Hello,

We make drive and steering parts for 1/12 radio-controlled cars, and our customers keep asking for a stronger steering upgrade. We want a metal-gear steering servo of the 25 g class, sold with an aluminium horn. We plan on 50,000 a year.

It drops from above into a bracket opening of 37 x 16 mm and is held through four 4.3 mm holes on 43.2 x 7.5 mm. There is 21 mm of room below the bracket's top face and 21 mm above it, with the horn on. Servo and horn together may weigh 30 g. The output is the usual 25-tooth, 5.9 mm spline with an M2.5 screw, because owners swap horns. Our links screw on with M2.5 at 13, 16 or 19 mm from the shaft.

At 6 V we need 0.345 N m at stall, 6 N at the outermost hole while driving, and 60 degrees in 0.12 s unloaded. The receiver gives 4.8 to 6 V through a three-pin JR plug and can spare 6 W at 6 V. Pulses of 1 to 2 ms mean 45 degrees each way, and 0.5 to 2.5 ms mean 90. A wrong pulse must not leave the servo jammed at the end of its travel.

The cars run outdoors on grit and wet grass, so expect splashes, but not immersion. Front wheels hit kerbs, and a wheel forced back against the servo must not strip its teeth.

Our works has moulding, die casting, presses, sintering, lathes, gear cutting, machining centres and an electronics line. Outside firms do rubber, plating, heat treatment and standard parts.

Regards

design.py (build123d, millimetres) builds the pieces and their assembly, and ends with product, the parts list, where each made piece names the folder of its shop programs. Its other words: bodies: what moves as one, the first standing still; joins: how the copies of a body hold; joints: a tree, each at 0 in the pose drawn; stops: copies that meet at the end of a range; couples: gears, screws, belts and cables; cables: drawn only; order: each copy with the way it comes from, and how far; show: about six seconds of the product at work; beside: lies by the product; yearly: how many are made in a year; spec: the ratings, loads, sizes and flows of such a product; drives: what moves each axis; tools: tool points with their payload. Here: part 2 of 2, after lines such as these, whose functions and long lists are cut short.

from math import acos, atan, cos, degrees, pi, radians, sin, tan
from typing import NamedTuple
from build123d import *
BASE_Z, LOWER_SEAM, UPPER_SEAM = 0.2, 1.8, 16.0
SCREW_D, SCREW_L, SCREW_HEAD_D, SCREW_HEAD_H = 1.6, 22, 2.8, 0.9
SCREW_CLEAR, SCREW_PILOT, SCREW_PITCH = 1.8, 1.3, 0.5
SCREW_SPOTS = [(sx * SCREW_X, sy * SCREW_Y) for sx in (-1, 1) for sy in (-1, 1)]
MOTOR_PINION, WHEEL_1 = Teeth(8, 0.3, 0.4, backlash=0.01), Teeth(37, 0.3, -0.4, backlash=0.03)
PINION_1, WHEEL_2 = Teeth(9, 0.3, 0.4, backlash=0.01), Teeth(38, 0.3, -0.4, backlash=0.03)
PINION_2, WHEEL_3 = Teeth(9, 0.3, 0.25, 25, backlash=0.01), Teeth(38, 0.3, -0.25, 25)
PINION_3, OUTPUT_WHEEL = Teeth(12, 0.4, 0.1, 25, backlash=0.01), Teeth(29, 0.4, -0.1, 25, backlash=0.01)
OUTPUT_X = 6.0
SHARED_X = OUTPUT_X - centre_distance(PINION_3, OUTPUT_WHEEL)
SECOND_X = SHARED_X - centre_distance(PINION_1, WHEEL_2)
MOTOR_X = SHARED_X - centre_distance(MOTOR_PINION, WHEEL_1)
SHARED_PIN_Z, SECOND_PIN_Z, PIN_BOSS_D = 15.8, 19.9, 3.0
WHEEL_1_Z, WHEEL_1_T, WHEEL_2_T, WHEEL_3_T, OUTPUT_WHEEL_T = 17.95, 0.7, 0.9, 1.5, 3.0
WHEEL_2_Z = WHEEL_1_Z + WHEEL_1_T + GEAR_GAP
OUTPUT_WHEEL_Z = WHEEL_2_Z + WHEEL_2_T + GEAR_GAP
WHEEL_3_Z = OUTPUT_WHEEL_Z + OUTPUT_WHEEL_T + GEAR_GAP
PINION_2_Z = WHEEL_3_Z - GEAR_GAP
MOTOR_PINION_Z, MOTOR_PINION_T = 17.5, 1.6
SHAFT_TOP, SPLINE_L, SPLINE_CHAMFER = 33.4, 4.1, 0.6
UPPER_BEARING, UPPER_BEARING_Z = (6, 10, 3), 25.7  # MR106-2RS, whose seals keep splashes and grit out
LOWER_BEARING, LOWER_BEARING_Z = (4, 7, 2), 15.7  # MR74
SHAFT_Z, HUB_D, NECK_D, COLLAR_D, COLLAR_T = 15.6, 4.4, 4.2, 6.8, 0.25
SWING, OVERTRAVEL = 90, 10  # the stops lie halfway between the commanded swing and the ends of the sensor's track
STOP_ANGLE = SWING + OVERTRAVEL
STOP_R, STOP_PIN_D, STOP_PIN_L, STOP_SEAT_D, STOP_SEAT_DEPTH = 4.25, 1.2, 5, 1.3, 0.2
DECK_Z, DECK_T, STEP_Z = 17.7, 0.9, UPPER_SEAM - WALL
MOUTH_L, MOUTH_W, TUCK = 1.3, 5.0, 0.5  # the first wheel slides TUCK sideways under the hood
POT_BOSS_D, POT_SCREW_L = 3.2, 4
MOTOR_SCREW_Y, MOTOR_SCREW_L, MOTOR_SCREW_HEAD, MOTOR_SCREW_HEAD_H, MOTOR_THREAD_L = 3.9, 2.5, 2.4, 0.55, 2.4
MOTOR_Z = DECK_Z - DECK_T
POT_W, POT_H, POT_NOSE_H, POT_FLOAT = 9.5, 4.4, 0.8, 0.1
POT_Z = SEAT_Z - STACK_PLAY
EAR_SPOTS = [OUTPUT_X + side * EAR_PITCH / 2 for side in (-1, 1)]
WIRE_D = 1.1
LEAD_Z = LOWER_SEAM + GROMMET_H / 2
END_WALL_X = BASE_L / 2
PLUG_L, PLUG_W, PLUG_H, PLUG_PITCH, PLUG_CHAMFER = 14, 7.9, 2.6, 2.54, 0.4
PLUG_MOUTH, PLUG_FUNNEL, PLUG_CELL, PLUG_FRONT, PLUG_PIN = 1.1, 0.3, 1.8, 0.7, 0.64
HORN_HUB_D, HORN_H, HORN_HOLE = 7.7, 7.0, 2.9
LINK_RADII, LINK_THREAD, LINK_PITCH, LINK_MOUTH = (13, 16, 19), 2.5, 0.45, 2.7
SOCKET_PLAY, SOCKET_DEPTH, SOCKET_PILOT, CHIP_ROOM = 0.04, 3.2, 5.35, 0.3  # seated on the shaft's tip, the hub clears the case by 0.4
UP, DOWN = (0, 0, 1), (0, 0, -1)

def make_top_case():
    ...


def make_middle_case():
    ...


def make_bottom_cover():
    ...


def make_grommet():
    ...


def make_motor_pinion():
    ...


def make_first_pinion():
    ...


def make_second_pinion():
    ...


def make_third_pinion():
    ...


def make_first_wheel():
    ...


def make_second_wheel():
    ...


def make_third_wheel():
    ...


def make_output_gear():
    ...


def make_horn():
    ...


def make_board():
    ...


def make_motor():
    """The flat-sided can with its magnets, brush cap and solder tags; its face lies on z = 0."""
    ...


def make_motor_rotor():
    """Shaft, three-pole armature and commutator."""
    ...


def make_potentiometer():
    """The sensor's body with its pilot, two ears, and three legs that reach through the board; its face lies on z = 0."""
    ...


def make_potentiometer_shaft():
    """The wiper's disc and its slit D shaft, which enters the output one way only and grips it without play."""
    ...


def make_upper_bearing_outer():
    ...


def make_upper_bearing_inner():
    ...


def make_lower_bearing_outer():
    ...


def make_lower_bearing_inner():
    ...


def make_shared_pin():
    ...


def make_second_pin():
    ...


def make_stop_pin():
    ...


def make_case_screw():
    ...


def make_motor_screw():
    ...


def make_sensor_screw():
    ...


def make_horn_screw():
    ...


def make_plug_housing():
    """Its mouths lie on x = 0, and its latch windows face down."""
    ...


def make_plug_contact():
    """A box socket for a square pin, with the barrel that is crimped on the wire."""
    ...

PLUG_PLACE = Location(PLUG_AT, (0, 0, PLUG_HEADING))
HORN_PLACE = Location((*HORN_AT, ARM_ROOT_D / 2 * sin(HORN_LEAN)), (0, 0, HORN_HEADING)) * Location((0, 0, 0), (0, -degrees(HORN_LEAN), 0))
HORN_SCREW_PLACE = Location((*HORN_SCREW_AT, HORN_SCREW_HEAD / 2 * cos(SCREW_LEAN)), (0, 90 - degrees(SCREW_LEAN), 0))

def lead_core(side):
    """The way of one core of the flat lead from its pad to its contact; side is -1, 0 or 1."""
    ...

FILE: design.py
if __name__ == "__main__":
    case_screw, motor_screw, sensor_screw, contact = make_case_screw(), make_motor_screw(), make_sensor_screw(), make_plug_contact()
    assembly = Compound(children=[
        Location((0, 0, 0)) * make_middle_case(),  # Middle case-1
        Location((0, 0, 0)) * make_top_case(),  # Top case-1
        Location((0, 0, 0)) * make_bottom_cover(),  # Bottom cover-1
        *[Location((x, y, SCREW_HEAD_H), (180, 0, 0)) * case_screw for x, y in SCREW_SPOTS],  # Case screw
        Location((MOTOR_X, 0, MOTOR_Z)) * make_motor(),  # Motor-1
        Location((MOTOR_X, 0, MOTOR_Z)) * make_motor_rotor(),  # Motor rotor-1
        *[Location((MOTOR_X, side * MOTOR_SCREW_Y, DECK_Z)) * motor_screw for side in (-1, 1)],  # Motor screw
        Location((MOTOR_X, 0, MOTOR_PINION_Z)) * make_motor_pinion(),  # Motor pinion-1
        Location((SHARED_X, 0, SHARED_PIN_Z)) * make_shared_pin(),  # Shared pin-1
        Location((SECOND_X, 0, SECOND_PIN_Z)) * make_second_pin(),  # Second pin-1
        Location((SHARED_X, 0, WHEEL_1_Z)) * make_first_wheel(),  # First wheel-1
        Location((SHARED_X, 0, WHEEL_1_Z + WHEEL_1_T)) * make_first_pinion(),  # First pinion-1
        Location((SECOND_X, 0, WHEEL_2_Z)) * make_second_wheel(),  # Second wheel-1
        Location((SECOND_X, 0, PINION_2_Z)) * make_second_pinion(),  # Second pinion-1
        Location((SHARED_X, 0, WHEEL_3_Z + WHEEL_3_T), (180, 0, 180 / WHEEL_3.count)) * make_third_wheel(),  # Third wheel-1
        Location((SHARED_X, 0, WHEEL_3_Z), (180, 0, 0)) * make_third_pinion(),  # Third pinion-1
        Location((OUTPUT_X, 0, SHAFT_Z)) * make_output_gear(),  # Output gear-1
        Location((OUTPUT_X + STOP_R, 0, OUTPUT_WHEEL_Z + OUTPUT_WHEEL_T - STOP_PIN_L)) * make_stop_pin(),  # Stop pin-1
        Location((OUTPUT_X, 0, UPPER_BEARING_Z)) * make_upper_bearing_outer(),  # Upper bearing outer-1
        Location((OUTPUT_X, 0, UPPER_BEARING_Z)) * make_upper_bearing_inner(),  # Upper bearing inner-1
        Location((OUTPUT_X, 0, LOWER_BEARING_Z)) * make_lower_bearing_outer(),  # Lower bearing outer-1
        Location((OUTPUT_X, 0, LOWER_BEARING_Z)) * make_lower_bearing_inner(),  # Lower bearing inner-1
        Location((OUTPUT_X, 0, POT_Z)) * make_potentiometer(),  # Potentiometer-1
        Location((OUTPUT_X, 0, POT_Z)) * make_potentiometer_shaft(),  # Potentiometer shaft-1
        *[Location((x, 0, POT_Z - POT_H), (180, 0, 0)) * sensor_screw for x in EAR_SPOTS],  # Sensor screw
        Location((0, 0, LOWER_SEAM)) * make_board(),  # Board-1
        Location((END_WALL_X, 0, LEAD_Z)) * make_grommet(),  # Grommet-1
        PLUG_PLACE * make_plug_housing(),  # Plug housing-1
        *[PLUG_PLACE * Location((PLUG_FRONT, side * PLUG_PITCH, PLUG_H / 2)) * contact for side in (-1, 0, 1)],  # Plug contact
        HORN_PLACE * make_horn(),  # Horn-1
        HORN_SCREW_PLACE * make_horn_screw(),  # Horn screw-1
    ])

MOTOR = "brushed DC servo motor 12 x 10 x 14, shaft 1, 6 V, 19200 rpm, stall 2.75 mN m at 1 A, with varistor ring"
SENSOR = "servo potentiometer 9.5 mm, 5k linear, 220 degrees, slit 2 mm D shaft, with two ears and long legs"
PLUG = "JR servo plug, 3-way, 2.54 pitch, with gold-plated crimp contacts, 3 A"
UPPER = "miniature ball bearing MR106-2RS, 6 x 10 x 3, with rubber seals"
LOWER = "miniature ball bearing MR74, 4 x 7 x 2"


def thread(male, diameter, pitch, length, x=0.0, y=0.0):
    return {"male": male, "d": diameter, "pitch": pitch, "from": [x, y, 0], "to": [x, y, -length]}


def hinge(name, x, z, **more):
    return {"name": name, "type": "hinge", "on": "case", "moves": name, "at": [x, 0, z], "axis": UP, **more}


product = {
    "name": "Metal-gear steering servo, 25 g, with aluminium horn",
    "yearly": 50000,
    "pieces": {
        "Top case": {"folder": "top_case", "material": "PA6-GF30", "finish": "#242426 plastic"},
        "Middle case": {"folder": "middle_case", "material": "PA6-GF30", "finish": "#242426 plastic"},
        "Bottom cover": {"folder": "bottom_cover", "material": "PA6-GF30", "finish": "#242426 plastic"},
        "Grommet": {"folder": "grommet", "material": "rubber NBR", "finish": "black rubber"},
        "Motor pinion": {"folder": "motor_pinion", "material": "brass C360", "finish": "brass"},
        "First wheel": {"folder": "first_wheel", "material": "brass C360", "finish": "brass"},
        "Second wheel": {"folder": "second_wheel", "material": "brass C360", "finish": "brass"},
        "Third wheel": {"folder": "third_wheel", "material": "alloy steel 42CrMo4", "finish": "steel"},
        "First pinion": {"folder": "first_pinion", "material": "phosphor bronze", "finish": "bronze"},
        "Second pinion": {"folder": "second_pinion", "material": "alloy steel 42CrMo4", "finish": "steel"},
        "Third pinion": {"folder": "third_pinion", "material": "alloy steel 42CrMo4", "finish": "steel"},
        # Turned and splined from bar at 30 HRC, nickel-plated 0.005 thick, then hobbed, and reamed for the stop pin; the sizes drawn hold after plating
        "Output gear": {"folder": "output_gear", "material": "alloy steel 42CrMo4", "finish": "nickel"},
        "Horn": {"folder": "horn", "material": "aluminium 7075-T6", "finish": "#0f8fd0 anodised aluminium"},
        "Board": {"folder": "board", "material": "FR4", "finish": "green"},
        "Motor": {"bought": MOTOR, "material": "steel, nickel plated", "finish": "nickel", "grams": 6.0, "threads": [thread(False, SCREW_D, 0.35, MOTOR_THREAD_L, y=side * MOTOR_SCREW_Y) for side in (-1, 1)]},
        "Motor rotor": {"bought": MOTOR, "material": "steel and copper", "finish": "copper", "grams": 1.5},
        "Potentiometer": {"bought": SENSOR, "material": "PBT", "finish": "green plastic", "grams": 0.6},
        "Potentiometer shaft": {"bought": SENSOR, "material": "acetal (POM)", "finish": "black plastic", "grams": 0.07},
        "Upper bearing outer": {"bought": UPPER, "material": "bearing steel 100Cr6", "finish": "steel", "grams": 0.44},
        "Upper bearing inner": {"bought": UPPER, "material": "bearing steel 100Cr6", "finish": "steel", "grams": 0.24},
        "Lower bearing outer": {"bought": LOWER, "material": "bearing steel 100Cr6", "finish": "steel", "grams": 0.15},
        "Lower bearing inner": {"bought": LOWER, "material": "bearing steel 100Cr6", "finish": "steel", "grams": 0.1},
        "Shared pin": {"bought": "hardened ground dowel pin 1.2 x 12", "material": "bearing steel 100Cr6", "finish": "steel", "grams": 0.11},
        "Second pin": {"bought": "hardened ground dowel pin 1.2 x 7", "material": "bearing steel 100Cr6", "finish": "steel", "grams": 0.06},
        "Stop pin": {"bought": "hardened ground dowel pin 1.2 x 5", "material": "bearing steel 100Cr6", "finish": "steel", "grams": 0.04},
        "Case screw": {"bought": "micro pan head tapping screw 1.6 x 22", "material": "steel", "finish": "blackened steel", "grams": 0.33, "threads": [thread(True, SCREW_D, -SCREW_PITCH, SCREW_L)]},
        "Motor screw": {"bought": "micro pan head screw M1.6 x 2.5, with locking patch", "material": "steel", "finish": "zinc steel", "grams": 0.05, "threads": [thread(True, SCREW_D, 0.35, MOTOR_SCREW_L)]},
        "Sensor screw": {"bought": "micro pan head tapping screw 1.6 x 4", "material": "steel", "finish": "zinc steel", "grams": 0.09, "threads": [thread(True, SCREW_D, -SCREW_PITCH, POT_SCREW_L)]},
        "Horn screw": {"bought": "ISO7045 M2.5x6", "finish": "blackened steel"},
        "Plug housing": {"bought": PLUG, "material": "PA6", "finish": "#242426 plastic", "grams": 0.25},
        "Plug contact": {"bought": PLUG, "material": "phosphor bronze", "finish": "gold", "grams": 0.08},
    },
    "bodies": {
        "case": ["Middle case-1"],
        # The inner rings are a close sliding fit on their journals, and turn with them by friction
        "output": ["Output gear-1", "Stop pin-1", "Upper bearing inner-1", "Lower bearing inner-1", "Potentiometer shaft-1"],
        "third gear": ["Third wheel-1", "Third pinion-1"],
        "second gear": ["Second wheel-1", "Second pinion-1"],
        "first gear": ["First wheel-1", "First pinion-1"],
        "rotor": ["Motor rotor-1", "Motor pinion-1"],
    },
    "joins": [
        ["Motor pinion-1", "Motor rotor-1", "press"],
        ["First pinion-1", "First wheel-1", "press"],
        ["Second pinion-1", "Second wheel-1", "press"],
        ["Third pinion-1", "Third wheel-1", "press"],
        ["Stop pin-1", "Output gear-1", "press"],
        ["Upper bearing outer-1", "Top case-1", "press"],
        ["Lower bearing outer-1", "Middle case-1", "press"],
        # A light push fit; each gear pin is trapped between the two shells, and borne at both ends
        ["Shared pin-1", "Middle case-1", "press"],
        ["Second pin-1", "Middle case-1", "press"],
        ["Shared pin-1", "Top case-1", "press"],
        ["Second pin-1", "Top case-1", "press"],
        ["Board-1", "Motor-1", "solder"],
        ["Board-1", "Potentiometer-1", "solder"],
    ],
    "joints": [
        hinge("output", OUTPUT_X, UPPER_BEARING_Z, range=[-STOP_ANGLE, STOP_ANGLE]),  # from stop to stop; the controller uses SWING of it
        hinge("third gear", SHARED_X, WHEEL_3_Z),
        hinge("second gear", SECOND_X, PINION_2_Z),
        hinge("first gear", SHARED_X, WHEEL_1_Z),
        hinge("rotor", MOTOR_X, MOTOR_Z),
    ],
    "stops": [{"joint": "output", "at": end, "between": ["Stop pin-1", "Middle case-1"]} for end in (-STOP_ANGLE, STOP_ANGLE)],
    "couples": [
        {"follows": "third gear", "drive": "output", "ratio": -OUTPUT_WHEEL.count / PINION_3.count, "between": ["Third pinion-1", "Output gear-1"]},
        {"follows": "second gear", "drive": "third gear", "ratio": -WHEEL_3.count / PINION_2.count, "between": ["Second pinion-1", "Third wheel-1"]},
        {"follows": "first gear", "drive": "second gear", "ratio": -WHEEL_2.count / PINION_1.count, "between": ["First pinion-1", "Second wheel-1"]},
        {"follows": "rotor", "drive": "first gear", "ratio": -WHEEL_1.count / MOTOR_PINION.count, "between": ["Motor pinion-1", "First wheel-1"]},
    ],
    # Lead and bridge pass 0.96 A at 6 V: 2.64 mN m x 199.3 x 67% (greased) is 0.35 N m stalled; 19200 rpm / 199.3 is 60 degrees in 0.104 s
    "drives": [{"joint": "output", "by": ["Motor-1", "Motor rotor-1"], "rated": 0.115, "peak": 0.345, "speed": 578, "brake": False}],
    "tools": [{"on": "Output gear-1", "at": [OUTPUT_X + LINK_RADII[-1], 0, SHAFT_TOP - SOCKET_DEPTH - CHIP_ROOM + HORN_H], "payload_kg": 0.6}],
    # Rail +6V: from the receiver, 4.8 to 6 V (the board bears 8.4), 1 A at stall, through the plug (3 A) and the red and black cores (26 AWG) to J1.
    # Rail +3V3: from +6V through the regulator U2, 10 mA, for the controller U1 and the potentiometer.
    # Motor: 1 A at stall, from the bridge Q1 to Q4 (4 A), which U1 switches with dead time, the high side through Q5 and Q6; its two tags are soldered into the board at J3.
    # Current limit: U1 reads the bridge's draw on the shunt R1, 20 milliohms in its ground line, through the amplifier U3, and shortens the bridge's
    # pulses to hold the servo to 0.98 A; the final test trims this to within 2%. Before reversing, U1 slows the motor by shorting it through the bridge.
    # Potentiometer: its legs for ground, wiper and +3V3 are soldered into the board at J2; the filtered wiper goes to U1's converter.
    # Command: pulses on the white core; 1 to 2 ms give 45 degrees each way, and 0.5 to 2.5 ms give 90. The final test trims U1's clock, finds both
    # stops and stores the sensor's readings at 90 degrees in U1 as limits: whatever the pulse or the clock, the stops stay 10 degrees away.
    # There is no brake or stop button. U1's firmware closes the loop, and stops driving without pulses or in a lasting stall
    # The three cores lie flat on their pads; the grommet takes the lead's pull
    "cables": [{"d": WIRE_D, "finish": finish, "through": lead_core(side)} for side, finish in ((-1, "black plastic"), (0, "#d01c18 plastic"), (1, "#e4e2ea plastic"))],
    "order": [
        {"put": ["Middle case-1"]},
        # The pinion is pressed on with the shaft's far end on an anvil, so the motor's bearings take none of the force
        {"group": "motor", "steps": [{"put": ["Motor-1", "Motor rotor-1"]}, {"put": ["Motor pinion-1"], "from": UP, "travel": 5}]},
        {"put": ["@motor"], "from": DOWN, "travel": 22},
        {"put": ["Motor screw-1", "Motor screw-2"], "from": UP, "travel": 8},
        {"put": ["Lower bearing outer-1", "Lower bearing inner-1"], "from": UP, "travel": 8},
        # Pressing closes a pinion's bore under its wheel; each gear is then held on its rim and reamed to GEAR_BORE once more.
        # Each gear goes in with synthetic PTFE grease (NLGI 2) on its teeth, bore and thrust faces, and the lower bearing is packed with it; the sealed upper one comes greased
        {"group": "first gear", "steps": [{"put": ["First wheel-1"]}, {"put": ["First pinion-1"], "from": UP, "travel": 4}]},
        {"put": ["@first gear"], "path": [[TUCK, 0, 0], [0, 0, 8]]},
        {"put": ["Shared pin-1", "Second pin-1"], "from": UP, "travel": 8},
        {"group": "second gear", "steps": [{"put": ["Second wheel-1"]}, {"put": ["Second pinion-1"], "from": UP, "travel": 4}]},
        {"put": ["@second gear"], "from": UP, "travel": 10},
        {"group": "third gear", "steps": [{"put": ["Third wheel-1"]}, {"put": ["Third pinion-1"], "from": DOWN, "travel": 4}]},
        # One gripper holds the spline, the other the third wheel's rim. The third gear finds its pin 7.8 above its seat,
        # the journal its bearing at 2.1, and the third wheel meshes at 1.6
        {"group": "last stage", "steps": [{"put": ["Output gear-1"]}, {"put": ["Stop pin-1"], "from": DOWN, "travel": 8}, {"put": ["@third gear"], "from": [-1, 0, 0], "travel": 8}]},
        {"put": ["@last stage"], "from": UP, "travel": 14},
        {"group": "lid", "steps": [{"put": ["Top case-1"]}, {"put": ["Upper bearing outer-1", "Upper bearing inner-1"], "from": DOWN, "travel": 14}]},
        {"put": ["@lid"], "from": UP, "travel": 20},
        # The case is turned over, its output midway between the stops. The sensor, at mid track, centres itself in the socket before it is screwed down
        {"put": ["Potentiometer-1", "Potentiometer shaft-1"], "from": DOWN, "travel": 20},
        {"put": ["Sensor screw-1", "Sensor screw-2"], "from": DOWN, "travel": 16},
        # The lead, with the grommet on it, is soldered to the loose board. Both go in together; tags and legs are soldered from outside
        {"put": ["Board-1", "Grommet-1"], "from": DOWN, "travel": 5},
        {"put": ["Bottom cover-1"], "from": DOWN, "travel": 5},
        {"put": [f"Case screw-{k}" for k in (1, 2, 3, 4)], "from": DOWN, "travel": 25},
        {"put": ["Plug housing-1", "Plug contact-1", "Plug contact-2", "Plug contact-3"], "from": UP, "travel": 10},
        {"put": ["Horn-1", "Horn screw-1"], "from": UP, "travel": 10},
    ],
    "beside": ["Horn-1", "Horn screw-1"],
    "show": [{"move": {"output": angle}, "seconds": seconds} for angle, seconds in ((SWING, 1.2), (-SWING, 2), (SWING / 2, 1.4), (-SWING / 2, 0.9), (0, 0.6))],
    "spec": {
        "grams": 26.5,
        "size": [None, None, 33.5],
        "mates": [["Output gear-1", "M2.5"], ["Horn-1", "M2.5"]],
        "volts": 6,
        "watts": 6,
        "loads": [{"joint": "output", "newton_metres": 0.345}],
    },
}
